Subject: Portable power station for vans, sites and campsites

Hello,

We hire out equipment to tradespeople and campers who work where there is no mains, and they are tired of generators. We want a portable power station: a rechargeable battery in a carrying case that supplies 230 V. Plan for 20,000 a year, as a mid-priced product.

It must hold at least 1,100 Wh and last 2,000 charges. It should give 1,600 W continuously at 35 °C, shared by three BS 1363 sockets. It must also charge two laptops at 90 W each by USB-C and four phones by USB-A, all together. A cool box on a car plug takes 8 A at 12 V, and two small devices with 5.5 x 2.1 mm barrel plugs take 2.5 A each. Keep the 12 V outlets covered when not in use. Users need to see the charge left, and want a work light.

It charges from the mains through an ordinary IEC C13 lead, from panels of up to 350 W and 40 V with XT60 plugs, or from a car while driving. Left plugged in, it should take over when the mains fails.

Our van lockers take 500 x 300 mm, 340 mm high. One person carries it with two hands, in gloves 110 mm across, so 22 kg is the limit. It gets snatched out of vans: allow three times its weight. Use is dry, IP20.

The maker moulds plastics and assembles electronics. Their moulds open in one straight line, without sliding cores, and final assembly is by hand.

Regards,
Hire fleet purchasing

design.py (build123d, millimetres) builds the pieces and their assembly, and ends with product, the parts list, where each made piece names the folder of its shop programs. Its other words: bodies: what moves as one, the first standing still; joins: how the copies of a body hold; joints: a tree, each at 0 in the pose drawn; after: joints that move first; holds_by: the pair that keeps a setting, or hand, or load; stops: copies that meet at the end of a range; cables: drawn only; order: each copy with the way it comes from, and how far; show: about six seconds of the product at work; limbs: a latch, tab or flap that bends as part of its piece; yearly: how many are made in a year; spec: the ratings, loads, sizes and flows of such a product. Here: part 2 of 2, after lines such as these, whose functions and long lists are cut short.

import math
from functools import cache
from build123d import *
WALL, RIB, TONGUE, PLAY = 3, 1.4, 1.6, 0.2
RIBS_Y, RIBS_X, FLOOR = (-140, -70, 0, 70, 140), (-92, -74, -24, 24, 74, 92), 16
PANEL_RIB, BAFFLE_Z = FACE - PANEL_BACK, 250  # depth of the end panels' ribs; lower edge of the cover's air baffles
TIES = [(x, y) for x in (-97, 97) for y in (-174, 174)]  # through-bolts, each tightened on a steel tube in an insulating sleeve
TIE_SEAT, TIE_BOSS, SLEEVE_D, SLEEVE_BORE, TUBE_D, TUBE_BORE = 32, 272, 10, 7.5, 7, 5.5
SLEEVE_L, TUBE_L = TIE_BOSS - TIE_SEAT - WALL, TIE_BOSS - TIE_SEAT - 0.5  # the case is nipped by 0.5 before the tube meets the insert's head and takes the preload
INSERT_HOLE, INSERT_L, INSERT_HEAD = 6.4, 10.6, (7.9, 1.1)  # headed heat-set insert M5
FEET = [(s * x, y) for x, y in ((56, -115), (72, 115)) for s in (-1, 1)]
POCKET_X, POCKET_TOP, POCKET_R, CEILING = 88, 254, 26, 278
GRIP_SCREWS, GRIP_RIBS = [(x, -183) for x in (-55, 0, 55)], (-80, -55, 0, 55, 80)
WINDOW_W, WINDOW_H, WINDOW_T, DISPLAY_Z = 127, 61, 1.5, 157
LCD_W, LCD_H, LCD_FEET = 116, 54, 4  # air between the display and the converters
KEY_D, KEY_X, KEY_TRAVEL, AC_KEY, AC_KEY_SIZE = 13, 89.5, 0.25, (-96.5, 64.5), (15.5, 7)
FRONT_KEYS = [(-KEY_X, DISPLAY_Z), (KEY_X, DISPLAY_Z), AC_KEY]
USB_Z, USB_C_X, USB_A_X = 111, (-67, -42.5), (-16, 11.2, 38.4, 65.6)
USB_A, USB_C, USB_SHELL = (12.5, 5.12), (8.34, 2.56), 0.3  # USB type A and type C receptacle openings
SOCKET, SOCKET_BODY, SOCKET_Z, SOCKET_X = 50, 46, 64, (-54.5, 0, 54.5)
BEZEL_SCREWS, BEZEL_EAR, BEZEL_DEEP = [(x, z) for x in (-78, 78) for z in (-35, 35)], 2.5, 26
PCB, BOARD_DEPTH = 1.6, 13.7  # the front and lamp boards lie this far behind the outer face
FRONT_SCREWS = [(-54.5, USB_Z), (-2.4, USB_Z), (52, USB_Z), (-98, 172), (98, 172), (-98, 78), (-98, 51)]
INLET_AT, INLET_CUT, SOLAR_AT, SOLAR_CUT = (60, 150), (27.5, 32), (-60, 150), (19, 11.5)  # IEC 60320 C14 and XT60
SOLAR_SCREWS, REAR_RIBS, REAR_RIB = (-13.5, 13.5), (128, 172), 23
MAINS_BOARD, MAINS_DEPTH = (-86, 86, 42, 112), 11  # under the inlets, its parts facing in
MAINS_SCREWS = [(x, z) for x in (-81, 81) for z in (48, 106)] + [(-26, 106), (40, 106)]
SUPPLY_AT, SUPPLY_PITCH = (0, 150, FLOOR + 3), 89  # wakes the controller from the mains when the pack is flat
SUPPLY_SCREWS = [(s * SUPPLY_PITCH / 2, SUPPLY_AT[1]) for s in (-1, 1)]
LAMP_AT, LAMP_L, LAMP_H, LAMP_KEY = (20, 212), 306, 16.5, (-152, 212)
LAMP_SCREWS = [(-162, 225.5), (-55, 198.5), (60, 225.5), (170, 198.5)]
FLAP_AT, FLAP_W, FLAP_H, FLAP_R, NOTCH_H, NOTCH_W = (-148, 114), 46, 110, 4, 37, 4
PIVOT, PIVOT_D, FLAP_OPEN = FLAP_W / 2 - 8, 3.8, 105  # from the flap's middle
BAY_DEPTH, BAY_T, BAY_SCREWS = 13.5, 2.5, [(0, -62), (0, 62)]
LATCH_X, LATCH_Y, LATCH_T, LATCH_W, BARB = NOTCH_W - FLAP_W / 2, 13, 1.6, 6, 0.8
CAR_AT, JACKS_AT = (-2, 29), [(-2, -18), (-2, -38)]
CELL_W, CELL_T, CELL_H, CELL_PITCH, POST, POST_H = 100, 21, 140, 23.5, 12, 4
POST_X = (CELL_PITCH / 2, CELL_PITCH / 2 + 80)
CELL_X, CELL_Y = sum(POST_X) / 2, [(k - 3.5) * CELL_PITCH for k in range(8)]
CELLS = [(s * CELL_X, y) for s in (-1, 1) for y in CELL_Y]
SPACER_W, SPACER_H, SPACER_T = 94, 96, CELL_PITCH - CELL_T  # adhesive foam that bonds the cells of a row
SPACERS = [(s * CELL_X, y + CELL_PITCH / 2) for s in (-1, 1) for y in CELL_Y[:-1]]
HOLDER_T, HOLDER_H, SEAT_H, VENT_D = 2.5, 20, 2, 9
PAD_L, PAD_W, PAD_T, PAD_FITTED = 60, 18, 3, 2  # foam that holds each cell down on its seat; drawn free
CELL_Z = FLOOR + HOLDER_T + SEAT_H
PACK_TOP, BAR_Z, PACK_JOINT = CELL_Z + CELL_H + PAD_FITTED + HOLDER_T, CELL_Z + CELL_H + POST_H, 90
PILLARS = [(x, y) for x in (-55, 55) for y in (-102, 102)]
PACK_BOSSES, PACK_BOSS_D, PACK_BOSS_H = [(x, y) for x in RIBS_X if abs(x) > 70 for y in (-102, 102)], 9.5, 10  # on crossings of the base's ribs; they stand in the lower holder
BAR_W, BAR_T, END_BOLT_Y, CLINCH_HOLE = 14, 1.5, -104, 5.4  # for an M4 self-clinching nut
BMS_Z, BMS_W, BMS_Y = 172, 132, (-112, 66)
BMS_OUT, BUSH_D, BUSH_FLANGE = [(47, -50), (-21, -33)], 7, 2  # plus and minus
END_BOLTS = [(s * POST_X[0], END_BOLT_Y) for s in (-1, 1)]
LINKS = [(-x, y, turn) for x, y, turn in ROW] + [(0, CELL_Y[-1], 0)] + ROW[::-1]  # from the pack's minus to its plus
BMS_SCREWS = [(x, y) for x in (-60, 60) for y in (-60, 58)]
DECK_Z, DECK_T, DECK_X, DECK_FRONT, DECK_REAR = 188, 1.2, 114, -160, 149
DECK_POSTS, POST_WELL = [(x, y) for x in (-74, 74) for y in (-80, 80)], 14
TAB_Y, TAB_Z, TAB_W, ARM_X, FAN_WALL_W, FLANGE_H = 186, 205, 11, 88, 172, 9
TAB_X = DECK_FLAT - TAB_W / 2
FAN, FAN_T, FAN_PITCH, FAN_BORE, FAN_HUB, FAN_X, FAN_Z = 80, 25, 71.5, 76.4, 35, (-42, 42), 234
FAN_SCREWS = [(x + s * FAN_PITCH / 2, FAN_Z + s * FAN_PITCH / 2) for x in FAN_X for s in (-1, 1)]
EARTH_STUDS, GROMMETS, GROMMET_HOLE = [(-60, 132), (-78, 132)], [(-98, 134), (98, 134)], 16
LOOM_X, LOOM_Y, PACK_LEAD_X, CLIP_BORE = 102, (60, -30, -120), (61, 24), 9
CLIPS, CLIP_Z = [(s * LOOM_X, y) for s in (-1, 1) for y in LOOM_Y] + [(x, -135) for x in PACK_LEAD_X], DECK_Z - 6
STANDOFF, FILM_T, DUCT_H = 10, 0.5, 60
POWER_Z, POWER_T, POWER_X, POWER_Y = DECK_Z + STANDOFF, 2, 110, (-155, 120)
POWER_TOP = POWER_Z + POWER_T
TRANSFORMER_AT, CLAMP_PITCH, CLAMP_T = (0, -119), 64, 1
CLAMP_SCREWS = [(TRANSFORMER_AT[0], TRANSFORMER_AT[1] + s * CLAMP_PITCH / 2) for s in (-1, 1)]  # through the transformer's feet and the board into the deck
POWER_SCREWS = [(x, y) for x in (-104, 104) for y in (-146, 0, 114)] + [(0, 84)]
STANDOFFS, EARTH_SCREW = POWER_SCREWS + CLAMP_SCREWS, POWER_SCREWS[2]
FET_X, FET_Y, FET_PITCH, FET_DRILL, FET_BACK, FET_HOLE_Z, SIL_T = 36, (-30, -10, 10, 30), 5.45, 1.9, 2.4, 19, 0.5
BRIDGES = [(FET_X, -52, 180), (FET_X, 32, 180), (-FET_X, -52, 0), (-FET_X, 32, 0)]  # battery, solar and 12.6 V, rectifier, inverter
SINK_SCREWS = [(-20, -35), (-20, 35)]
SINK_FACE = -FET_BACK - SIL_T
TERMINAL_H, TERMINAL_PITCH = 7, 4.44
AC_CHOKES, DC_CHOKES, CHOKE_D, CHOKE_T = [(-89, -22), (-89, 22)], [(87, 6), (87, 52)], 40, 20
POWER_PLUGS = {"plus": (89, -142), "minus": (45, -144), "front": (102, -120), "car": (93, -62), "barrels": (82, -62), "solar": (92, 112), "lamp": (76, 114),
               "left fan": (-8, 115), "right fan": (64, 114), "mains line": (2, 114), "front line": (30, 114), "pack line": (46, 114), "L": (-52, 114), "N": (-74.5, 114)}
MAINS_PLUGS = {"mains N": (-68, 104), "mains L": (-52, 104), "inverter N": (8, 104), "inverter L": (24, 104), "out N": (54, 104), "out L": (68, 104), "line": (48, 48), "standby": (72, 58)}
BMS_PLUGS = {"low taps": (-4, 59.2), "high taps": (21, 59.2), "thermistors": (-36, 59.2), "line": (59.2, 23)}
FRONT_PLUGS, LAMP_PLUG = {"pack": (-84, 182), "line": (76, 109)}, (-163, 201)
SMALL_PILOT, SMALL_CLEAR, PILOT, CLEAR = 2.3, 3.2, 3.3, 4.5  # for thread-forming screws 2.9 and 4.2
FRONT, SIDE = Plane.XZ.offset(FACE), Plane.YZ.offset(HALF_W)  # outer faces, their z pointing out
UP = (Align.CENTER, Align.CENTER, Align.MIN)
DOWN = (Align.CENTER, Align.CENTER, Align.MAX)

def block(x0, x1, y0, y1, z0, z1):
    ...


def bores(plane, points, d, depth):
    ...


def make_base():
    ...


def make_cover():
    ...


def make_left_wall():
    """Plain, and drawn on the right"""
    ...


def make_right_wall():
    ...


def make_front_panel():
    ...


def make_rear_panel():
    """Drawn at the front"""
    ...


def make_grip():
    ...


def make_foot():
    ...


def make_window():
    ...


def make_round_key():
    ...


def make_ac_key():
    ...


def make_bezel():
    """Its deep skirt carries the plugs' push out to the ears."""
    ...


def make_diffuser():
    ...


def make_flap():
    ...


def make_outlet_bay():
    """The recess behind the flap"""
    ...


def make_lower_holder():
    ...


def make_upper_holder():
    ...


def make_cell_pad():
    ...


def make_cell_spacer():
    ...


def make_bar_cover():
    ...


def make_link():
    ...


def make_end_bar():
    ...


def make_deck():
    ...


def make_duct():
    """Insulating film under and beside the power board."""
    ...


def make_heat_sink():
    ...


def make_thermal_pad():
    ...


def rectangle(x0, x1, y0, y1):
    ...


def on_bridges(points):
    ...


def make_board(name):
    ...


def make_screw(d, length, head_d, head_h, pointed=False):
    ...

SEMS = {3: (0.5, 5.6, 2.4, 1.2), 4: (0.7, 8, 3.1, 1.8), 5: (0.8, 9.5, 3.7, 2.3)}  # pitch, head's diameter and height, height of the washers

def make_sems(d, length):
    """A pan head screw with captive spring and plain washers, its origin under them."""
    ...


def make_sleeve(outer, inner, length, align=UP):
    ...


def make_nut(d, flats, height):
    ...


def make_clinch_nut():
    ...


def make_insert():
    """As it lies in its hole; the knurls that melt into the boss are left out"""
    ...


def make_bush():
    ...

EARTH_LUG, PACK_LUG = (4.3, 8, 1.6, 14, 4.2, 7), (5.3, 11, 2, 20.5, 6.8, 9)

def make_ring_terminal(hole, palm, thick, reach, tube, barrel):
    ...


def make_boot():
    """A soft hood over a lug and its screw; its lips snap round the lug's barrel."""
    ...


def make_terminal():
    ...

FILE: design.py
def make_grommet():
    with BuildPart() as grommet:
        with Locations((0, 0, 1), (0, 0, -2.5)):
            Cylinder(10.5, 2)
        fillet(grommet.edges(), 0.8)
        Cylinder(GROMMET_HOLE / 2, 1.5, align=DOWN)
        bores(Plane.XY.offset(-3.5), [(0, 0)], 12, 5.5)
    return grommet.part


def make_edge_guard():
    with BuildPart() as guard:
        add(block(-40, 40, -1, 3.8, -1, DECK_T + 1))
        add(block(-40, 40, 0, 5, 0, DECK_T), mode=Mode.SUBTRACT)
    return guard.part

def make_cable_clip():
    with BuildPart() as clip:
        Box(16, 16, 1.5, align=DOWN)
        add(Pos(0, 4, CLIP_Z - DECK_Z) * Rot(90, 0, 0) * make_sleeve(CLIP_BORE + 2, CLIP_BORE, 8))
    return clip.part


def make_supply():
    with BuildPart() as supply:
        Box(80, 32, 22, align=UP)
        with BuildSketch():
            RectangleRounded(98, 19, 3)
            with GridLocations(SUPPLY_PITCH + 6, 1, 2, 1):
                SlotCenterToCenter(6, 4, mode=Mode.SUBTRACT)
        extrude(amount=3)
    return supply.part


def make_cell():
    with BuildPart() as cell:
        Box(CELL_W, CELL_T, CELL_H, align=UP)
        fillet(cell.edges().filter_by(Axis.Z), 2)
        with Locations(*[(x - CELL_X, 0, CELL_H) for x in POST_X]):
            Box(POST, POST, POST_H, align=UP)
    return cell.part


def make_thermistor():
    with BuildPart() as bead:
        Box(7, 3, 2, align=UP)
    return bead.part


def make_display():
    with BuildPart() as display:
        with GridLocations(LCD_W - 6, LCD_H - 6, 2, 2):
            Box(6, 6, LCD_FEET, align=UP)
        with Locations((0, 0, LCD_FEET)):
            Box(LCD_W, LCD_H, BOARD_DEPTH - LCD_FEET - WALL - 0.5, align=UP)
    return display.part


def make_switch_body():
    with BuildPart() as switch:
        Box(6, 6, 3.5, align=UP)
        with GridLocations(7.5, 4.5, 2, 2):
            Box(1.5, 0.7, 0.3, align=UP)
        bores(Plane.XY.offset(2.7 - KEY_TRAVEL), [(0, 0)], 3.7, 2)
    return switch.part


def make_usb_shell(opening, corner):
    with BuildPart() as shell:
        with BuildSketch():
            RectangleRounded(opening[0] + 2 * USB_SHELL, opening[1] + 2 * USB_SHELL, corner + USB_SHELL)
            RectangleRounded(*opening, corner, mode=Mode.SUBTRACT)
        extrude(amount=BOARD_DEPTH)
    return shell.part


def make_usb_insert(opening, corner, depth, tongue, lift):
    with BuildPart() as insert:
        with BuildSketch():
            RectangleRounded(*opening, corner)
        extrude(amount=BOARD_DEPTH - depth)
        with Locations((0, lift)):
            Box(*tongue, BOARD_DEPTH - 0.6, align=UP)
    return insert.part


SOCKET_PINS = [(11.1, -11.7), (-11.1, -11.7), (0, 10.5)]  # BS 1363 live, neutral and earth, 22.2 apart both ways


def make_socket():
    with BuildPart() as socket:
        Box(SOCKET, SOCKET, 2, align=DOWN)
        Box(SOCKET_BODY, SOCKET_BODY, 24, align=DOWN)
        with BuildSketch(Plane.YZ):  # snaps
            Polygon((SOCKET_BODY / 2, -3.6), (SOCKET_BODY / 2, -8), (SOCKET_BODY / 2 + 0.8, -3.6), align=None)
            mirror(about=Plane.YZ)
        extrude(amount=6, both=True)
        with Locations(*SOCKET_PINS[:2]):  # down to the shutter
            Box(7.2, 4.8, 5, align=DOWN, mode=Mode.SUBTRACT)
        with Locations(SOCKET_PINS[2]):
            Box(4.8, 8.8, 22, align=DOWN, mode=Mode.SUBTRACT)
    return socket.part


def make_socket_metal():
    with BuildPart() as metal:
        with Locations(*[(s * 2.2, SOCKET_PINS[2][1], -4) for s in (-1, 1)]):
            Box(0.4, 7, 18, align=DOWN)
        with Locations(*[(x, y, -24) for x, y in SOCKET_PINS]):
            Box(6.3, 0.8, 7, align=DOWN)
    return metal.part


INLET_PINS = [(-7, 3), (7, 3), (0, 7)]


def make_mains_inlet():
    with BuildPart() as inlet:
        with BuildSketch():
            RectangleRounded(31, 36, 2)
        extrude(amount=3)
        with BuildSketch():
            RectangleRounded(INLET_CUT[0] - 0.4, INLET_CUT[1] - 0.4, 2.3)
        extrude(amount=-24)
        with BuildSketch(Plane.XY.offset(3)):
            Polygon((-12.3, -3.3), (12.3, -3.3), (12.3, 8.3), (7.3, 13.3), (-7.3, 13.3), (-12.3, 8.3), align=None)
        extrude(amount=-16.5, mode=Mode.SUBTRACT)
        add(block(-12, 12, -14.2, -6.2, 2.5, 3), mode=Mode.SUBTRACT)  # fuse drawer
        with Locations(*[(x, y, -14) for x, y in INLET_PINS]):
            Box(2, 4, 15.5, align=UP)
            Box(0.8, 6.3, 18, align=DOWN)
        with BuildSketch(Plane.XZ):  # snaps
            Polygon((13.25, -WALL - 0.1), (13.25, -WALL - 7), (14.5, -WALL - 0.1), align=None)
            mirror(about=Plane.YZ)
        extrude(amount=4, both=True)
    return inlet.part


def make_solar_inlet():
    with BuildPart() as inlet:
        with BuildSketch():
            RectangleRounded(35, 16, 4)
        extrude(amount=2.5)
        with BuildSketch():
            RectangleRounded(SOLAR_CUT[0] - 0.4, SOLAR_CUT[1] - 0.4, 1.5)
        extrude(amount=-11)
        add(block(-7.8, 7.8, -4.1, 4.1, -6, 2.5), mode=Mode.SUBTRACT)
        with Locations((-3.6, 0, 1), (3.6, 0, 1)):
            Cylinder(1.75, 17, align=DOWN)
        bores(Plane.XY, [(x, 0) for x in SOLAR_SCREWS], SMALL_CLEAR, 2.5)
    return inlet.part


def make_car_socket():
    with BuildPart() as socket:
        Cylinder(16, 2, align=UP)
        Cylinder(13, 38, align=DOWN)
        bores(Plane.XY.offset(-32), [(0, 0)], 21, 34)  # SAE J563 plug
        with Locations((-5, 0, -38), (5, 0, -38)):
            Box(0.8, 6.3, 8, align=DOWN)
    return socket.part


def make_jack():
    with BuildPart() as jack:
        Cylinder(5, 2, align=UP)
        Cylinder(4, 8, align=DOWN)
        Cylinder(3.25, 13, align=DOWN)
        bores(Plane.XY.offset(-7), [(0, 0)], 5.7, 9)  # for a 5.5 x 2.1 plug
        with Locations((0, 0, -7)):
            Cylinder(1, 8, align=UP)
    return jack.part


def make_fan_frame():
    with BuildPart() as frame:
        with BuildSketch(Plane.XY, Plane.XY.offset(FAN_T - 4)):
            RectangleRounded(FAN, FAN, 3.5)
        extrude(amount=4)
        Cylinder(FAN / 2 - 0.2, FAN_T, align=UP)
        bores(Plane.XY, [(0, 0)], FAN_BORE, FAN_T)
        Cylinder(FAN_HUB / 2, 3, align=UP)
        with PolarLocations(0, 2, 0, 180):
            Box(FAN_BORE + 1, 4, 3, align=UP)
        bores(Plane.XY, rectangle(*[s * FAN_PITCH / 2 for s in (-1, 1, -1, 1)]), 4.3, FAN_T)
    return frame.part


def make_fan_rotor():
    with BuildPart() as rotor:
        with Locations((0, 0, 14)):
            Cylinder(FAN_HUB / 2, 21.2)
            with PolarLocations(26, 7):
                Box(20, 22, 1.2, rotation=(42, 0, 0))
    return rotor.part


def make_transistor():
    """TO-247, standing on its leads."""
    with BuildPart() as transistor:
        add(block(-FET_BACK, 5 - FET_BACK, -8, 8, 4, 25))
        with GridLocations(1, FET_PITCH, 1, 3):
            Box(2.4, 2.8, 4, align=UP)
        bores(Plane.YZ.offset(-FET_BACK), [(0, FET_HOLE_Z)], 3.6, 5)
    return transistor.part


def make_transformer():
    with BuildPart() as transformer:
        Box(54, 44, 4, align=UP)
        with Locations((0, 0, 4)):
            Box(21, 55, 55, align=UP)  # E55 core
        with BuildSketch(Plane.XY.offset(14)):
            RectangleRounded(44, 36, 8)
        extrude(amount=35)
        for half, z in ((28, 60), (CLAMP_PITCH / 2 + 4, CLAMP_T)):  # steel clamp and its feet
            Box(12, 2 * half, z, align=UP)
        bores(Plane.XY, [(0, s * CLAMP_PITCH / 2) for s in (-1, 1)], 3.4, CLAMP_T)
    return transformer.part

def make_choke():
    with BuildPart() as choke:
        with Locations(Pos(0, 0, CHOKE_D / 2 + 1.5) * Rot(0, 90, 0)):
            Cylinder(CHOKE_D / 2, CHOKE_T)
            Cylinder(7, CHOKE_T, mode=Mode.SUBTRACT)
        fillet(choke.edges().filter_by(GeomType.CIRCLE), 4)
        Box(CHOKE_T + 2, 28, 3, align=UP)
    return choke.part


# Places
TURN, FLIP = Rot(0, 0, 180), Rot(180, 0, 0)
IN_FRONT, IN_REAR, IN_SIDE = FRONT.location, TURN * FRONT.location, SIDE.location
IN_BAY = IN_SIDE * Pos(FLAP_AT)
FRONT_BOARD_AT = IN_FRONT * Pos(0, 0, -BOARD_DEPTH) * Rot(0, 180, 0)
LAMP_BOARD_AT = IN_SIDE * Pos(0, 0, -BOARD_DEPTH - PCB)
MAINS_BOARD_AT = IN_REAR * Pos(0, 0, -MAINS_DEPTH) * Rot(0, 180, 0)
KEYS = [IN_FRONT * Pos(p) for p in FRONT_KEYS] + [IN_SIDE * Pos(LAMP_KEY)]
ON_BOARD = Pos(0, 0, -BOARD_DEPTH)
SOCKETS = [IN_FRONT * Pos(x, SOCKET_Z) for x in SOCKET_X]
CAR, JACKS = IN_BAY * Pos(*CAR_AT, -BAY_DEPTH), [IN_BAY * Pos(*p, -BAY_DEPTH) for p in JACKS_AT]
INLET, SOLAR = IN_REAR * Pos(INLET_AT), IN_REAR * Pos(SOLAR_AT)
SINKS = [Pos(x, y, POWER_TOP) * Rot(0, 0, turn) for x, y, turn in BRIDGES]
FANS = [Pos(x, DECK_REAR - DECK_T, FAN_Z) * Rot(90, 0, 0) for x in FAN_X]
THERMISTORS = [Pos(x, y + 9, BAR_Z + BAR_T + FILM_T) for x, y, _ in (LINKS[3], LINKS[9])]
EARTHS = [Pos(*p, DECK_Z) * Rot(0, 0, turn) * FLIP for p, turn in zip(EARTH_STUDS, (90, -90))]  # of the inlet and of the sockets
TERMINALS = [Pos(*POWER_PLUGS[name], POWER_TOP) for name in ("plus", "minus")]
LUGS = [place * Pos(0, 0, TERMINAL_H) * Rot(0, 0, -125) for place in TERMINALS]  # too far apart to meet, however they turn
BUSHES = [Pos(*at, BMS_Z + PCB) for at in BMS_OUT]
BMS_LUGS = [place * Pos(0, 0, BUSH_FLANGE) * Rot(0, 0, turn) for place, turn in zip(BUSHES, (-75, -20))]

if __name__ == "__main__":
    grip, foot, cell, pad, link, end_bar = make_grip(), make_foot(), make_cell(), make_cell_pad(), make_link(), make_end_bar()
    key, switch, plunger, socket, socket_metal = make_round_key(), make_switch_body(), make_sleeve(3.5, 0, 2.3), make_socket(), make_socket_metal()
    a_shell, a_insert = make_usb_shell(USB_A, 0.3), make_usb_insert(USB_A, 0.3, 8.7, (11.1, 1.84), 1.1)
    c_shell, c_insert = make_usb_shell(USB_C, 1.25), make_usb_insert(USB_C, 1.25, 6.2, (6.69, 0.7), 0)
    sink, thermal_pad, transistor, choke, fan, rotor = make_heat_sink(), make_thermal_pad(), make_transistor(), make_choke(), make_fan_frame(), make_fan_rotor()
    small, large, fan_screw = make_screw(2.9, 9.5, 5.5, 2.4, True), make_screw(4.2, 13, 8, 3.5, True), make_screw(4.8, 9.5, 9.1, 4, True)
    m3, short_m3, m4, m5, tie = make_sems(3, 12), make_sems(3, 8), make_sems(4, 8), make_sems(5, 10), make_sems(5, 250)
    insert, standoff, sleeve, clip = make_insert(), make_sleeve(4.2, 3, STANDOFF), make_sleeve(SLEEVE_D, SLEEVE_BORE, SLEEVE_L), make_cable_clip()
    jack, jack_nut = make_jack(), make_nut(8, 13, 4)
    assembly = Compound(children=[
        Location() * make_base(),  # Base-1
        Location() * make_cover(),  # Cover-1
        Location() * make_right_wall(),  # Right wall-1
        TURN * make_left_wall(),  # Left wall-1
        Location() * make_front_panel(),  # Front panel-1
        TURN * make_rear_panel(),  # Rear panel-1
        *[place * grip for place in (Location(), TURN)],  # Grip
        *[place * Pos(*p, CEILING) * FLIP * large for place in (Location(), TURN) for p in GRIP_SCREWS],  # Grip screw
        *[Pos(*p, TIE_BOSS) * insert for p in TIES],  # Cover insert
        *[Pos(*p, TIE_SEAT) * make_sleeve(TUBE_D, TUBE_BORE, TUBE_L) for p in TIES],  # Tie tube
        *[Pos(*p, TIE_SEAT + WALL) * sleeve for p in TIES],  # Tie sleeve
        *[Pos(*p, TIE_SEAT) * FLIP * tie for p in TIES],  # Tie screw
        *[Pos(p) * foot for p in FEET],  # Foot
        IN_FRONT * Pos(0, DISPLAY_Z) * make_window(),  # Window-1
        IN_FRONT * Pos(0, SOCKET_Z) * make_bezel(),  # Bezel-1
        *[IN_FRONT * Pos(x, SOCKET_Z + z, -PANEL_RIB - BEZEL_EAR) * FLIP * small for x, z in BEZEL_SCREWS],  # Bezel screw
        *[place * socket for place in SOCKETS],  # Mains socket
        *[place * socket_metal for place in SOCKETS],  # Socket contacts
        *[place * key for place in KEYS[:2]],  # Round button
        KEYS[2] * make_ac_key(),  # AC button-1
        KEYS[3] * key,  # Lamp button-1
        *[place * ON_BOARD * switch for place in KEYS],  # Switch body
        *[place * ON_BOARD * Pos(0, 0, 2.7) * plunger for place in KEYS],  # Switch plunger
        FRONT_BOARD_AT * make_board("front"),  # Front board-1
        *[IN_FRONT * Pos(*p, -BOARD_DEPTH - PCB) * FLIP * small for p in FRONT_SCREWS],  # Front board screw
        IN_FRONT * ON_BOARD * Pos(0, DISPLAY_Z) * make_display(),  # Display-1
        *[IN_FRONT * ON_BOARD * Pos(x, USB_Z) * c_shell for x in USB_C_X],  # USB C socket
        *[IN_FRONT * ON_BOARD * Pos(x, USB_Z) * c_insert for x in USB_C_X],  # USB C tongue
        *[IN_FRONT * ON_BOARD * Pos(x, USB_Z) * a_shell for x in USB_A_X[:2]],  # Fast USB socket
        *[IN_FRONT * ON_BOARD * Pos(x, USB_Z) * a_insert for x in USB_A_X[:2]],  # Fast USB tongue
        *[IN_FRONT * ON_BOARD * Pos(x, USB_Z) * a_shell for x in USB_A_X[2:]],  # USB A socket
        *[IN_FRONT * ON_BOARD * Pos(x, USB_Z) * a_insert for x in USB_A_X[2:]],  # USB A tongue
        INLET * make_mains_inlet(),  # Mains inlet-1
        SOLAR * make_solar_inlet(),  # Solar inlet-1
        *[SOLAR * Pos(x, 0, 2.5) * small for x in SOLAR_SCREWS],  # Solar inlet screw
        MAINS_BOARD_AT * make_board("mains"),  # Mains board-1
        *[MAINS_BOARD_AT * Pos(*p, PCB) * small for p in MAINS_SCREWS],  # Mains board screw
        Pos(SUPPLY_AT) * make_supply(),  # Standby supply-1
        *[Pos(*p, SUPPLY_AT[2] + 3) * make_screw(3.5, 13, 6.7, 2.9, True) for p in SUPPLY_SCREWS],  # Supply screw
        IN_SIDE * Pos(LAMP_AT) * make_diffuser(),  # Diffuser-1
        LAMP_BOARD_AT * make_board("lamp"),  # Lamp board-1
        *[LAMP_BOARD_AT * Pos(p) * FLIP * small for p in LAMP_SCREWS],  # Lamp board screw
        IN_BAY * make_flap(),  # Flap-1
        IN_BAY * make_outlet_bay(),  # Outlet bay-1
        *[IN_BAY * Pos(*p, -BAY_DEPTH - BAY_T) * FLIP * small for p in BAY_SCREWS],  # Bay screw
        CAR * make_car_socket(),  # Car socket-1
        CAR * Pos(0, 0, -BAY_T - 6) * make_nut(26, 31, 6),  # Car socket nut-1
        *[place * jack for place in JACKS],  # Barrel socket
        *[place * Pos(0, 0, -BAY_T - 4) * jack_nut for place in JACKS],  # Barrel socket nut
        Pos(0, 0, FLOOR) * make_lower_holder(),  # Lower holder-1
        Pos(0, 0, PACK_TOP) * make_upper_holder(),  # Upper holder-1
        *[Pos(*p, PACK_TOP - HOLDER_T - PAD_T) * pad for p in CELLS],  # Cell pad
        *[Pos(*p, CELL_Z) * Rot(0, 0, 180 * k) * cell for k, p in enumerate(CELLS)],  # Cell
        *[Pos(x, y + SPACER_T / 2, CELL_Z + CELL_H / 2) * Rot(90, 0, 0) * make_cell_spacer() for x, y in SPACERS],  # Cell spacer
        *[Pos(*p, PACK_JOINT + WALL) * large for p in PILLARS],  # Holder screw
        *[Pos(*p, FLOOR + PACK_BOSS_H + WALL) * make_screw(4.2, 19, 8, 3.5, True) for p in PACK_BOSSES],  # Pack screw
        *[Pos(x, y, BAR_Z) * Rot(0, 0, turn) * link for x, y, turn in LINKS],  # Busbar
        *[Pos(x, CELL_Y[0], BAR_Z) * Rot(0, 0, -90) * end_bar for x, _ in END_BOLTS],  # End busbar
        *[Pos(x, 0, BAR_Z + BAR_T) * make_bar_cover() for x in (-POST_X[1], -POST_X[0], *POST_X)],  # Busbar cover
        *[place * make_thermistor() for place in THERMISTORS],  # Thermistor
        *[Pos(*p, BMS_Z - BAR_T) * FLIP * make_clinch_nut() for p in END_BOLTS],  # Terminal nut
        Pos(0, 0, BMS_Z) * make_board("battery"),  # Battery management board-1
        *[place * make_bush() for place in BUSHES],  # Terminal bush
        *[Pos(*p, BMS_Z + PCB) * m4 for p in END_BOLTS],  # Terminal screw
        *[Pos(*p, BMS_Z + PCB) * small for p in BMS_SCREWS],  # Management board screw
        Pos(0, 0, DECK_Z) * make_deck(),  # Deck-1
        *[Pos(*p, DECK_Z + DECK_T) * large for p in DECK_POSTS],  # Deck screw
        *[place * Pos(s * TAB_X, DECK_T - TAB_Y, TAB_Z) * Rot(-90, 0, 0) * large for place in (Location(), TURN) for s in (-1, 1)],  # Panel screw
        *[Pos(*p, DECK_Z) * standoff for p in STANDOFFS],  # Standoff
        *[place * Pos(0, 0, -DECK_T) * make_sleeve(4, 0, 10) for place in EARTHS],  # Earth stud
        *[place * make_ring_terminal(*EARTH_LUG) for place in EARTHS],  # Earth terminal
        *[place * Pos(0, 0, EARTH_LUG[2]) * make_nut(4, 7, 5) for place in EARTHS],  # Earth nut
        *[Pos(*p, DECK_Z + DECK_T) * make_grommet() for p in GROMMETS],  # Grommet
        Pos(sum(PACK_LEAD_X) / 2, DECK_FRONT, DECK_Z) * make_edge_guard(),  # Edge guard-1
        *[Pos(*p, DECK_Z) * clip for p in CLIPS],  # Cable clip
        Pos(0, 0, DECK_Z + DECK_T) * make_duct(),  # Insulating duct-1
        *[place * fan for place in FANS],  # Fan frame
        *[place * rotor for place in FANS],  # Fan rotor
        *[Pos(x, DECK_REAR, z) * Rot(-90, 0, 0) * fan_screw for x, z in FAN_SCREWS],  # Fan screw
        Pos(0, 0, POWER_Z) * make_board("power"),  # Power board-1
        *[Pos(*p, POWER_TOP) * short_m3 for p in POWER_SCREWS],  # Power board screw
        *[Pos(*p, POWER_TOP + CLAMP_T) * make_sems(3, 10) for p in CLAMP_SCREWS],  # Transformer screw
        *[place * make_terminal() for place in TERMINALS],  # Battery terminal
        *[place * make_ring_terminal(*PACK_LUG) for place in LUGS + BMS_LUGS],  # Battery lug
        *[place * Pos(0, 0, PACK_LUG[2]) * m5 for place in LUGS + BMS_LUGS],  # Lug screw
        *[place * make_boot() for place in LUGS],  # Terminal boot
        *[place * sink for place in SINKS],  # Heat sink
        *[Pos(*p, POWER_Z) * FLIP * short_m3 for p in on_bridges(SINK_SCREWS)],  # Sink screw
        *[place * Plane.YZ.offset(SINK_FACE).location * Pos(0, FET_HOLE_Z) * thermal_pad for place in SINKS],  # Thermal pad
        *[place * Pos(0, y) * transistor for place in SINKS[:2] for y in FET_Y],  # Battery MOSFET
        *[place * Pos(0, y) * transistor for place in SINKS[2:] for y in FET_Y],  # Link MOSFET
        *[place * Pos(5 - FET_BACK, y, FET_HOLE_Z) * Rot(0, 90, 0) * m3 for place in SINKS for y in FET_Y],  # MOSFET screw
        Pos(*TRANSFORMER_AT, POWER_TOP) * make_transformer(),  # Transformer-1
        *[Pos(*p, POWER_TOP) * choke for p in AC_CHOKES],  # Filter choke
        *[Pos(*p, POWER_TOP) * choke for p in DC_CHOKES],  # Converter choke
    ])


def copies(name, count, first=1):
    return [f"{name}-{k}" for k in range(first, first + count)]


def spot(place, *point):
    return list((place * Pos(*point)).position)


def way(place, *direction):
    return [b - a for a, b in zip(spot(place, 0, 0, 0), spot(place, *direction))]


def wire(d, colour, *points):
    ways = [Vector(b) - Vector(a) for a, b in zip(points[:1] + points[:-1], points[1:] + points[-1:])]
    return {"d": d, "finish": f"{colour} rubber", "through": [["case", list(p), list(way.normalized())] for p, way in zip(points, ways)]}


def twin(d, starts, run, ends, colours=("red", "black")):
    """Two cores side by side."""
    return [wire(d, colour, *start, *[(x + s, y + s, z + s) for x, y, z in run], *end[::-1]) for colour, s, start, end in zip(colours, (-0.4 * d, 0.4 * d), starts, ends)]


def tail(place, x, y, z, long=8):
    """A wire's end on a terminal, and the straight bit behind it."""
    return [spot(place, x, y, z), spot(place, x, y, z + long)]


def on_power(name, dx=0, dy=0, high=10):
    return tail(Pos(*POWER_PLUGS[name], POWER_TOP), dx, dy, high)


def on_mains(name, dx=0, high=10):
    return tail(MAINS_BOARD_AT * Pos(MAINS_PLUGS[name]), dx, 0, PCB + high)


def put(names, direction, travel=30):
    return {"put": [names] if isinstance(names, str) else names, "from": direction, "travel": travel}


def group(name, *steps):
    return {"group": name, "steps": [{"put": [steps[0]]}, *steps[1:]]}


def made(folder, material, finish):
    return {"folder": folder, "material": material, "finish": finish}


def bought(name, material, finish, grams, **more):
    return {"bought": name, "material": material, "finish": finish, "grams": grams, **more}


def thread(male, d, pitch, z0, z1):
    return [{"male": male, "d": d, "pitch": pitch, "from": [0, 0, z0], "to": [0, 0, z1]}]


def sems(d, length):
    pitch, *_, washers = SEMS[d]
    return bought(f"SEMS pan head screw M{d}, {length} long, with spring and plain washer", "steel", "zinc steel", round(0.0065 * d * d * (length + 4 * d), 1),
                  threads=thread(True, d, pitch, min(0, washers - length + 25), washers - length))


CASE, DARK, SLATE = "PC-ABS V0", "#4a4948 plastic", "#6f747c paint"
PX, NX, PY, NY, PZ, NZ = [1, 0, 0], [-1, 0, 0], [0, 1, 0], [0, -1, 0], [0, 0, 1], [0, 0, -1]
CAPS = {"display key": "Round button-1", "power key": "Round button-2", "AC key": "AC button-1", "lamp key": "Lamp button-1"}
USB_UNITS = {"USB C": ("USB-C receptacle, vertical, 13.7 high, 5 A", "black"), "Fast USB": ("USB-A receptacle, vertical, 13.7 high, 3 A, blue", "#1f78c8"),
             "USB A": ("USB-A receptacle, vertical, 13.7 high, 2.4 A", "black")}
SOCKET_UNIT, SWITCH_UNIT = "BS 1363 socket module 50 x 50, shuttered, snap-in, 13 A 250 V", "SMD tact switch, 6 mm square, 5 high, 3 N"
FAN_UNIT, CAR_UNIT = "axial fan 80 x 80 x 25, 12 V, 64 m3/h", "car accessory socket, 21 mm bore, 12 V 20 A, with nut"
FETS = copies("Battery MOSFET", 8) + copies("Link MOSFET", 8)
MAGNETICS = ["Transformer-1", *copies("Filter choke", 2), *copies("Converter choke", 2)]
ON_POWER_BOARD = MAGNETICS + copies("Battery terminal", 2)
STACKS = [[name for k in range(8) for name in (f"Cell-{8 * row + k + 1}", f"Cell spacer-{7 * row + k + 1}")][:-1] for row in (0, 1)]
SERIES = copies("Cell", 8) + copies("Cell", 8, 9)[::-1]
BARS = ["End busbar-1", *copies("Busbar", 15), "End busbar-2"]

# Wiring. Its plugs, its push-on receptacles and the sense wires' welded nickel tabs are left out
BMS_TOP, BAR_TOP = BMS_Z + PCB, BAR_Z + BAR_T
ALONG_LEFT = [(-LOOM_X, y, CLIP_Z) for y in (100, *LOOM_Y)] + [(-96, -145, 168), (-70, -155, 90)]
ON_SOCKETS = [[tail(place, *pin, -31, -8) for pin in SOCKET_PINS] for place in SOCKETS]
ON_INLET = [tail(INLET, *pin, -32, -8) for pin in INLET_PINS]
ON_JACKS = [[tail(place, x, 0, -13, -8) for x in (-2, 2)] for place in JACKS]
ON_SUPPLY = [[[spot(Pos(SUPPLY_AT), s * x, y, 14) for x in (40, 52)] for y in (-1.3, 1.3)] for s in (-1, 1)]  # mains and 12 V

TAPS = [(END_BOLTS[0][0], CELL_Y[0] + 4), *[link[:2] for link in LINKS], (END_BOLTS[1][0], CELL_Y[0] + 4)]


def on_lug(place, lug):
    return [spot(place, lug[3] + x, 0, lug[4] / 2) for x in (0, 5)]


def down(grommet, dx, dy):
    x, y = GROMMETS[grommet]
    return [(x + dx, y + dy, DECK_Z + z) for z in (14, -4)]


def from_bms(plug, pin):
    x, y = BMS_PLUGS[plug]
    return [(x - 2 * pin, y + 6, BMS_TOP + 2.5), (x - 2 * pin, y + 12, BMS_TOP + 1)]


def tap(k, x, y):
    """A cell's sense wire: beside the board to the outer busbars, under it to the inner ones."""
    start = from_bms("low taps", 8 - k) if k < 9 else from_bms("high taps", 16 - k)
    run = [(0.78 * x, 70, 170), (0.88 * x, min(y + 12, 62), 169)] if abs(x) > CELL_X else [(1.9 * x, 66, 168), (1.9 * x, y + 10, 168)] if x else []
    return wire(1.2, "white" if k else "black", *start, *run, (x, y, BAR_TOP))


CABLES = [
    *[wire(6.5, colour, *on_lug(start, PACK_LUG), *[(x + dx, y, CLIP_Z) for dx, y in (*run, (0, -120), (0, -150))], (x, -168, 185), (x + 4, -174, 199), *on_lug(end, PACK_LUG)[::-1])
      for colour, start, run, x, end in zip(("red", "black"), BMS_LUGS, ([(-3, -92)], [(-5, -58), (0, -80)]), PACK_LEAD_X, LUGS)],
    *[tap(k, *at) for k, at in enumerate(TAPS)],
    *[wire(0.8, "black", *from_bms("thermistors", 2 * k + n), (24 * (2 * k - 1), 66, 168), spot(place, 7 * k - 3.5, n - 0.5, 1)) for k, place in enumerate(THERMISTORS) for n in (0, 1)],
    wire(3, "grey", *on_power("pack line", 3, high=6), (88, 117, 226), *down(1, -3, -2), *[(LOOM_X - 2, y, CLIP_Z) for y in (100, LOOM_Y[0])], (88, 30, 178),
         *[(BMS_W / 2 + x, BMS_PLUGS["line"][1] + 3, 176) for x in (8, -0.6)]),
    wire(4, "grey", *on_power("front line", 4, high=6), (8, 70, 218), (8, -75, 218), (33, -100, 222), (32, -146, 212), (15, -166, 196), (8, -168, 180), (-50, -168, 125),
         *tail(FRONT_BOARD_AT * Pos(FRONT_PLUGS["line"]), 4, 0, PCB + 6)[::-1]),
    *twin(2.4, [on_power("front", 0, dy) for dy in (0, -5)], [(101, -140, 232), (90, -164, 224), (84, -172, 198)],
          [tail(FRONT_BOARD_AT * Pos(FRONT_PLUGS["pack"]), x, 0, PCB + 10) for x in (5, 0)]),
    *twin(1.4, [on_power("lamp", dx, high=6) for dx in (0, 2)], [(92, 121, 220), *down(1, 2.5, -2.5), *[(LOOM_X + 2, y, CLIP_Z) for y in (100, *LOOM_Y)], (114, -150, 180)],
          [[spot(LAMP_BOARD_AT * Pos(LAMP_PLUG), x, y, PCB + 2.5) for y in (-6, -12)] for x in (0, 2)]),
    *[core for name in ("left fan", "right fan") for core in twin(1.2, [on_power(name, dx, high=6) for dx in (0, 2)], [],
                                                                  [[(POWER_PLUGS[name][0] + dx, DECK_REAR - DECK_T - FAN_T, POWER_TOP - 1)] for dx in (0, 2)])],
    *twin(3, [on_power("car", 0, dy) for dy in (0, -5)], [(89, -74, 244), (72, -125, 244), (56, -160, 220), (51, -168, 190), (52, -158, 160)], [tail(CAR, x, 0, -46, -8) for x in (-5, 5)]),
    *twin(2, [on_power("barrels", 0, dy) for dy in (0, -5)], [(78, -74, 244), (62, -122, 244), (48, -160, 226), (42, -168, 190), (46, -164, 130)], ON_JACKS[0]),
    *twin(2, ON_JACKS[0], [], ON_JACKS[1]),
    *twin(3, [on_power("solar", dx) for dx in (0, -5)], [(97, 128, 222), *down(1, 1.5, 2.5), (85, 152, 160)], [tail(SOLAR, x, 0, -16, -8) for x in (-3.6, 3.6)]),
    wire(4, "grey", *on_power("mains line", 11, high=6), (50, 110, 230), (88, 116, 232), *down(1, -3, 2.5), (92, 140, 90), *on_mains("line", 11, 6)[::-1]),
    *twin(1.6, [on_mains("standby", dx, 6) for dx in (0, 2)], [(72, 160, 42)], ON_SUPPLY[1]),
    *twin(2.4, ON_INLET[:2], [(-66, 148, 80)], ON_SUPPLY[0], ("brown", "blue")),
    *twin(3, ON_INLET[:2], [(-60, 158, 128)], [on_mains("mains L"), on_mains("mains N")], ("brown", "blue")),
    *twin(3, [on_power("L"), on_power("N")], [(-82, 114, 232), (-95, 132, 220), *down(0, 1.8, -1.8), (-86, 138, 160), (-10, 150, 120)], [on_mains("inverter L"), on_mains("inverter N")], ("brown", "blue")),
    *twin(3, [on_mains("out L"), on_mains("out N")], [(40, 145, 105), (-70, 126, 135), (-100, 120, 170), *ALONG_LEFT], ON_SOCKETS[0][:2], ("brown", "blue")),
    wire(3, "green", *ON_INLET[2], (-60, 160, 172), *on_lug(EARTHS[0], EARTH_LUG)[::-1]),
    wire(3, "green", *on_lug(EARTHS[1], EARTH_LUG), *[(x + 2, y, z - 2) for x, y, z in ALONG_LEFT], *ON_SOCKETS[0][2][::-1]),
    *[wire(3, colour, *a, *b[::-1]) for first, second in zip(ON_SOCKETS, ON_SOCKETS[1:]) for colour, a, b in zip(("brown", "blue", "green"), first, second)],
]

product = {
    "name": "Portable power station",
    "yearly": 20000,
    "pieces": {
        **{name: made(name.lower().replace(" ", "_"), CASE, DARK) for name in ("Base", "Cover", "Right wall", "Left wall", "Flap", "Outlet bay")},
        **{name: made(name.lower().replace(" ", "_"), CASE, SLATE) for name in ("Front panel", "Rear panel", "Grip", "Bezel")},
        **{name: made(name.lower().replace(" ", "_"), CASE, "black plastic") for name in ("Lower holder", "Upper holder")},
        **{f"{name} board": made(f"{name.split()[0].lower()}_board", "FR4", "black plastic") for name in ("Front", "Lamp", "Battery management", "Power", "Mains")},
        "Round button": made("round_key", CASE, "#62666c plastic"),
        "Lamp button": made("round_key", CASE, DARK),
        "AC button": made("ac_key", CASE, "#62666c plastic"),
        "Window": made("window", "PC", "#0b0c10 plastic"),  # smoked: the lit display shows through it
        "Diffuser": made("diffuser", "PC", "white plastic"),
        "Foot": made("foot", "rubber EPDM", "black rubber"),
        "Cell pad": made("cell_pad", "foam", "black foam"),  # flame-retardant EPDM sponge
        "Cell spacer": made("cell_spacer", "foam", "black foam"),
        "Busbar cover": made("bar_cover", "PC V0", "black plastic"),
        "Busbar": made("link", "aluminium 1050-H14", "aluminium"),
        "End busbar": made("end_bar", "aluminium 1050-H14", "nickel"),  # plated at the bolted end only
        "Tie sleeve": made("tie_sleeve", "PC V0", "black plastic"),
        "Tie tube": made("tie_tube", "mild steel S235", "zinc steel"),
        "Deck": made("deck", "galvanised steel DX51D", "zinc steel"),
        "Insulating duct": made("duct", "PC V0", "black plastic"),
        "Heat sink": made("heat_sink", "aluminium 6063-T6", "aluminium"),
        "Thermal pad": made("thermal_pad", "silicone", "grey rubber"),
        "Cell": bought("prismatic LiFePO4 cell 21 x 100 x 140, 3.2 V 24 Ah", "aluminium", "#2a62b8 plastic", 640),
        "Thermistor": bought("NTC thermistor 10k, epoxy bead on leads", "epoxy", "black plastic", 0.1),
        "Display": bought("segment LCD module 116 x 54 with LED backlight and I2C driver, 3.3 V, on 4 mm feet", "glass", "black plastic", 70),
        "Mains socket": bought(SOCKET_UNIT, "PC V0", "#555759 plastic", 35),
        "Socket contacts": bought(SOCKET_UNIT, "brass", "brass", 2),
        **{f"{kind} socket": bought(unit, "steel, nickel-plated", "nickel", 0.7 if kind == "USB C" else 1.2) for kind, (unit, _) in USB_UNITS.items()},
        **{f"{kind} tongue": bought(unit, "PBT-GF30 V0", f"{colour} plastic", 0.6) for kind, (unit, colour) in USB_UNITS.items()},
        "Switch body": bought(SWITCH_UNIT, "pa6", "black plastic", 0.25),
        "Switch plunger": bought(SWITCH_UNIT, "pom", "grey plastic", 0.03),
        "Mains inlet": bought("IEC appliance inlet C14, 10 A, with fuse, snap-in, 3 mm panel", "pa6", "black plastic", 17),
        "Solar inlet": bought("XT60 panel connector, male, 30 A", "pa6", "yellow plastic", 7),
        "Car socket": bought(CAR_UNIT, "pa6", "black plastic", 25, threads=thread(True, 26, 1.5, 0, -38)),
        "Car socket nut": bought(CAR_UNIT, "pa6", "black plastic", 4, threads=thread(False, 26, 1.5, 0, 6)),
        "Fan frame": bought(FAN_UNIT, "pbt, glass-filled", "black plastic", 43.5),
        "Fan rotor": bought(FAN_UNIT, "pbt, glass-filled", "dark grey plastic", 30),
        "Battery MOSFET": bought("MOSFET IRFP4468, TO-247, 100 V 2 mOhm", "epoxy on copper", "black plastic", 6),
        "Link MOSFET": bought("SiC MOSFET C3M0065090D, TO-247, 900 V 65 mOhm", "epoxy on copper", "black plastic", 6),
        "Transformer": bought("resonant transformer E55, 4:34 turns, 2 kW, 4 kV insulation, in a clamp with two feet", "ferrite and copper", "dark grey plastic", 500),
        "Filter choke": bought("toroid choke 40 x 20, 470 uH 10 A", "copper on iron powder", "copper", 130),
        "Converter choke": bought("toroid choke 40 x 20, 47 uH 15 A", "copper on iron powder", "copper", 130),
        "Standby supply": bought("constant voltage LED driver 12 V, 12 W, 98 x 32 x 22", "white plastic, potted", "white plastic", 90),
        "Tie screw": sems(5, 250), "Lug screw": sems(5, 10), "Terminal screw": sems(4, 8), "MOSFET screw": sems(3, 12), "Sink screw": sems(3, 8), "Power board screw": sems(3, 8),
        "Transformer screw": sems(3, 10),
        "Cover insert": bought("headed heat-set insert M5, 7.1 x 10.6, for a 6.4 hole", "brass", "brass", 1.6, threads=thread(False, 5, 0.8, 0, INSERT_L)),
        "Terminal bush": bought("solder-in threaded bush M5, flange 11 x 2, 85 A", "brass, tinned", "tin", 2, threads=thread(False, 5, 0.8, -4, BUSH_FLANGE)),
        "Terminal boot": bought("insulating boot for an M5 ring terminal, 10 mm2", "soft PVC", "black rubber", 1.3, flexible=True),
        "Battery terminal": bought("board terminal 10 x 10, M5, 85 A", "brass, tinned", "tin", 5, threads=thread(False, 5, 0.8, 0, TERMINAL_H)),
        "Battery lug": bought("bare ring terminal 10 mm2, M5", "copper, tinned", "tin", 4),
        "Grommet": bought("rubber grommet for a 16 mm hole, 16 x 12, 1.5 mm panel", "rubber", "black rubber", 1.4, flexible=True),
        "Edge guard": bought("clip-on edge guard for 1.2 mm sheet, 80 long", "pa66", "black plastic", 1.2),
        "Cable clip": bought("self-adhesive cable clip, 9 mm", "pa66", "white plastic", 0.8),
        "Earth terminal": bought("bare ring terminal 2.5 mm2, M4", "copper, tinned", "tin", 1.2),
        **{name: {"bought": size} for size, names in {
            "TAPPING 2.9x9.5": ("Bezel screw", "Front board screw", "Solar inlet screw", "Lamp board screw", "Bay screw", "Management board screw", "Mains board screw"),
            "TAPPING 4.2x13": ("Grip screw", "Holder screw", "Deck screw", "Panel screw"), "TAPPING 4.2x19": ("Pack screw",), "TAPPING 4.8x9.5": ("Fan screw",),
            "TAPPING 3.5x13": ("Supply screw",), "CLINCH M4": ("Terminal nut",), "STANDOFF M3x10": ("Standoff",), "STUD M4x10": ("Earth stud",),
            "ISO10511 M4": ("Earth nut",), "JACK 5.5x2.1": ("Barrel socket",), "ISO4035 M8x1": ("Barrel socket nut",)}.items() for name in names},
    },
    "bodies": {"case": ["Base-1"], "flap": ["Flap-1"], "left fan": ["Fan rotor-1"], "right fan": ["Fan rotor-2"],
               **{name: [cap, f"Switch plunger-{k}"] for k, (name, cap) in enumerate(CAPS.items(), 1)}},  # a cap only rests on its plunger
    "joins": [
        ["Window-1", "Front panel-1", "glue"], ["Display-1", "Front board-1", "glue"], ["Insulating duct-1", "Deck-1", "glue"],  # double-sided tape
        ["Mains inlet-1", "Rear panel-1", "snap"],
        *[[name, "Base-1", "glue"] for name in copies("Foot", 4)],
        *[[name, "Upper holder-1", "glue"] for name in copies("Cell pad", 16)],
        *[[a, b, "glue"] for stack in STACKS for a, b in zip(stack, stack[1:])],
        *[[name, "Bezel-1", "snap"] for name in copies("Mains socket", 3)],
        *[[name, "Cover-1", "press"] for name in copies("Cover insert", 4)],  # knurled and set hot
        *[[nut, bar, "press"] for nut, bar in zip(copies("Terminal nut", 2), copies("End busbar", 2))],  # self-clinching, as are the deck's standoffs and studs
        *[[name, "Deck-1", "snap"] for name in copies("Grommet", 2)], ["Edge guard-1", "Deck-1", "clamp"],
        *[[name, "Deck-1", "glue"] for name in copies("Cable clip", len(CLIPS))],
        *[[name, "Deck-1", "press"] for name in copies("Standoff", len(STANDOFFS)) + copies("Earth stud", 2)],
        *[[bar, name, "weld"] for k, name in enumerate(SERIES) for bar in BARS[k:k + 2]],  # by laser, from above
        *[[cover, f"Busbar-{k}", "glue"] for cover, k in zip(copies("Busbar cover", 4), (3, 4, 12, 13))],
        ["Thermistor-1", "Busbar cover-2", "glue"], ["Thermistor-2", "Busbar cover-3", "glue"],
        *[[name, "Battery management board-1", "solder"] for name in copies("Terminal bush", 2)],
        *[[boot, lug, "snap"] for boot, lug in zip(copies("Terminal boot", 2), copies("Battery lug", 2))],
        *[[name, "Front board-1", "solder"] for name in ["Display-1", *copies("Switch body", 3), *[n for kind in USB_UNITS for n in copies(f"{kind} socket", 2)]]],
        ["Switch body-4", "Lamp board-1", "solder"],
        *[[name, "Power board-1", "solder"] for name in FETS + ON_POWER_BOARD],
        *[[name, "Power board-1", "glue"] for name in MAGNETICS[1:]],  # the chokes are bedded in silicone, as are the large capacitors
    ],
    "joints": [
        {"name": "flap", "type": "hinge", "on": "case", "moves": "flap", "at": spot(IN_BAY, PIVOT, 0, -WALL), "axis": PZ, "range": [0, FLAP_OPEN],
         "after": {"latch": 4}, "holds_by": "hand"},  # the pull on the flap itself ramps the latch aside
        *[{"name": name, "type": "slide", "on": "case", "moves": name, "at": spot(place, 0, 0, 0), "axis": way(place, 0, 0, -1), "range": [0, KEY_TRAVEL]} for name, place in zip(CAPS, KEYS)],
        *[{"name": name, "type": "hinge", "on": "case", "moves": name, "at": spot(place, 0, 0, 0), "axis": PY} for name, place in zip(("left fan", "right fan"), FANS)],
    ],
    "limbs": [{"name": "latch", "of": "Flap-1", "box": [[LATCH_X - 1.5, LATCH_Y - LATCH_W, -BAY_DEPTH - 6], [LATCH_X + LATCH_T + 1, LATCH_Y + LATCH_W, -WALL - 0.3]],
               "at": spot(IN_BAY, LATCH_X + LATCH_T / 2, LATCH_Y, -WALL - 0.3), "axis": NZ, "range": [0, 4]}],
    "stops": [{"joint": "flap", "at": end, "between": ["Flap-1", "Outlet bay-1"]} for end in (0, FLAP_OPEN)],
    "cables": CABLES,
    "order": [
        *[group(f"end bar {k}", f"End busbar-{k}", put(f"Terminal nut-{k}", NZ)) for k in (1, 2)],
        group("upper holder", "Upper holder-1", put(copies("Cell pad", 16), NZ)),
        *[group(f"stack {k}", stack[0], *[put(name, PY, 10) for name in stack[1:]]) for k, stack in enumerate(STACKS, 1)],  # bonded in a jig
        group("management board", "Battery management board-1", put(copies("Terminal bush", 2), PZ)),
        group("pack", "Lower holder-1", put(["@stack 1", "@stack 2"], PZ), put("@upper holder", PZ, 80), put(copies("Holder screw", 4), PZ, 90),
              put(["@end bar 1", *BARS[1:-1], "@end bar 2"], PZ), put(copies("Busbar cover", 4), PZ), put(copies("Thermistor", 2), PZ),
              put("@management board", PZ), put(copies("Terminal screw", 2) + copies("Management board screw", 4), PZ), put(copies("Battery lug", 2, 3), PZ), put(copies("Lug screw", 2, 3), PZ)),
        group("deck", "Deck-1", put(copies("Standoff", len(STANDOFFS)), NZ), put(copies("Earth stud", 2) + copies("Grommet", 2), PZ), put("Edge guard-1", NY),
              put(copies("Earth terminal", 2) + copies("Cable clip", len(CLIPS)), NZ), put(copies("Earth nut", 2), NZ)),
        *[group(f"bridge {k + 1}", f"Heat sink-{k + 1}", put(f"Thermal pad-{k + 1}", way(place, 1, 0, 0)), put(FETS[4 * k:4 * k + 4], way(place, 1, 0, 0)),
                put(copies("MOSFET screw", 4, 4 * k + 1), way(place, 1, 0, 0))) for k, place in enumerate(SINKS)],
        group("power board", "Power board-1", put(ON_POWER_BOARD, PZ), put([f"@bridge {k}" for k in range(1, 5)], PZ, 60), put(copies("Sink screw", 8), NZ)),
        group("front board", "Front board-1", put("Display-1", NY), put(copies("Switch body", 3) + copies("Switch plunger", 3), NY),
              put([n for kind in USB_UNITS for part in ("socket", "tongue") for n in copies(f"{kind} {part}", 2)], NY)),
        group("front", "Front panel-1", put("Bezel-1", PY), put(copies("Bezel screw", 4), PY), put(copies("Mains socket", 3) + copies("Socket contacts", 3), NY, 40),
              put(list(CAPS.values())[:3], PY), put("@front board", PY, 60), put(copies("Front board screw", len(FRONT_SCREWS)), PY), put("Window-1", NY)),
        group("rear", "Rear panel-1", put(["Mains inlet-1", "Solar inlet-1"], PY, 40), put(copies("Solar inlet screw", 2), PY),
              put("Mains board-1", NY, 40), put(copies("Mains board screw", len(MAINS_SCREWS)), NY)),
        group("bay", "Outlet bay-1", put(["Car socket-1", *copies("Barrel socket", 2)], PX, 60), put(["Car socket nut-1", *copies("Barrel socket nut", 2)], NX, 50)),
        group("lamp board", "Lamp board-1", put(["Switch body-4", "Switch plunger-4"], PX)),
        group("right wall", "Right wall-1", put(["Diffuser-1", "Lamp button-1", "Flap-1"], NX), put("@lamp board", NX), put(copies("Lamp board screw", 4), NX),
              put("@bay", NX), put(copies("Bay screw", 2), NX)),
        group("cover", "Cover-1", put(copies("Cover insert", 4), NZ), put(copies("Grip", 2), NZ, 60), put(copies("Grip screw", 6), NZ, 60)),
        group("chassis", "@deck", put(copies("Fan frame", 2) + copies("Fan rotor", 2), PZ, 100), put(copies("Fan screw", 4), PY),
              put("@front", NY, 60), put("@rear", PY, 60), put(copies("Panel screw", 2), PY, 15), put(copies("Panel screw", 2, 3), NY, 15)),
        {"put": ["Base-1"]}, put(["@pack", "Standby supply-1"], PZ, 60), put(copies("Pack screw", len(PACK_BOSSES)) + copies("Supply screw", 2), PZ),
        put("@chassis", PZ, 200), put(copies("Deck screw", 4), PZ),
        put("Insulating duct-1", PZ, 110), put("@power board", PZ, 110), put(copies("Power board screw", len(POWER_SCREWS)) + copies("Transformer screw", 2), PZ),
        {"put": copies("Battery lug", 2), "path": [[0, 0, 5], [0, 10, 0], [0, 0, 90]]}, put(copies("Lug screw", 2), PZ),
        {"put": copies("Terminal boot", 2), "path": [[0, 0, 10], [0, 14, 0], [0, 0, 80]]}, put(copies("Tie sleeve", 4), PZ, 260),
        {"put": ["@right wall"], "path": [[0, 0, 5], [90, 0, 0]]}, {"put": ["Left wall-1"], "path": [[0, 0, 5], [-40, 0, 0]]},
        put("@cover", PZ, 70), put(copies("Tie tube", 4), NZ, 280), put(copies("Tie screw", 4), NZ, 280), put(copies("Foot", 4), NZ),
    ],
    "show": [
        {"move": {"power key": KEY_TRAVEL}, "seconds": 0.3}, {"move": {"power key": 0, "AC key": KEY_TRAVEL, "lamp key": KEY_TRAVEL}, "seconds": 0.3}, {"light": True, "seconds": 0.8},
        {"move": {"AC key": 0, "lamp key": 0, "latch": 4}, "seconds": 0.3}, {"move": {"flap": FLAP_OPEN}, "seconds": 1.3},
        {"move": {"left fan": 1440, "right fan": 1440}, "seconds": 1.5, "steady": True}, {"move": {"flap": 0}, "seconds": 1.2}, {"move": {"latch": 0}, "seconds": 0.3},
    ],
    "spec": {"size": [432, 270, 300], "grams": 19180, "volts": 230, "watts": 1800, "ip": 20,
             "flows": [{"of": "air", "in": [FAN_X[1], -DECK_REAR - 4, FAN_Z], "out": [FAN_X[1], DECK_REAR + 4, FAN_Z]}],
             "loads": [{"on": f"Grip-{k}", "newtons": 375, "way": PZ, "at": [0, s * 204, POCKET_TOP]} for k, s in ((1, -1), (2, 1))]},
}
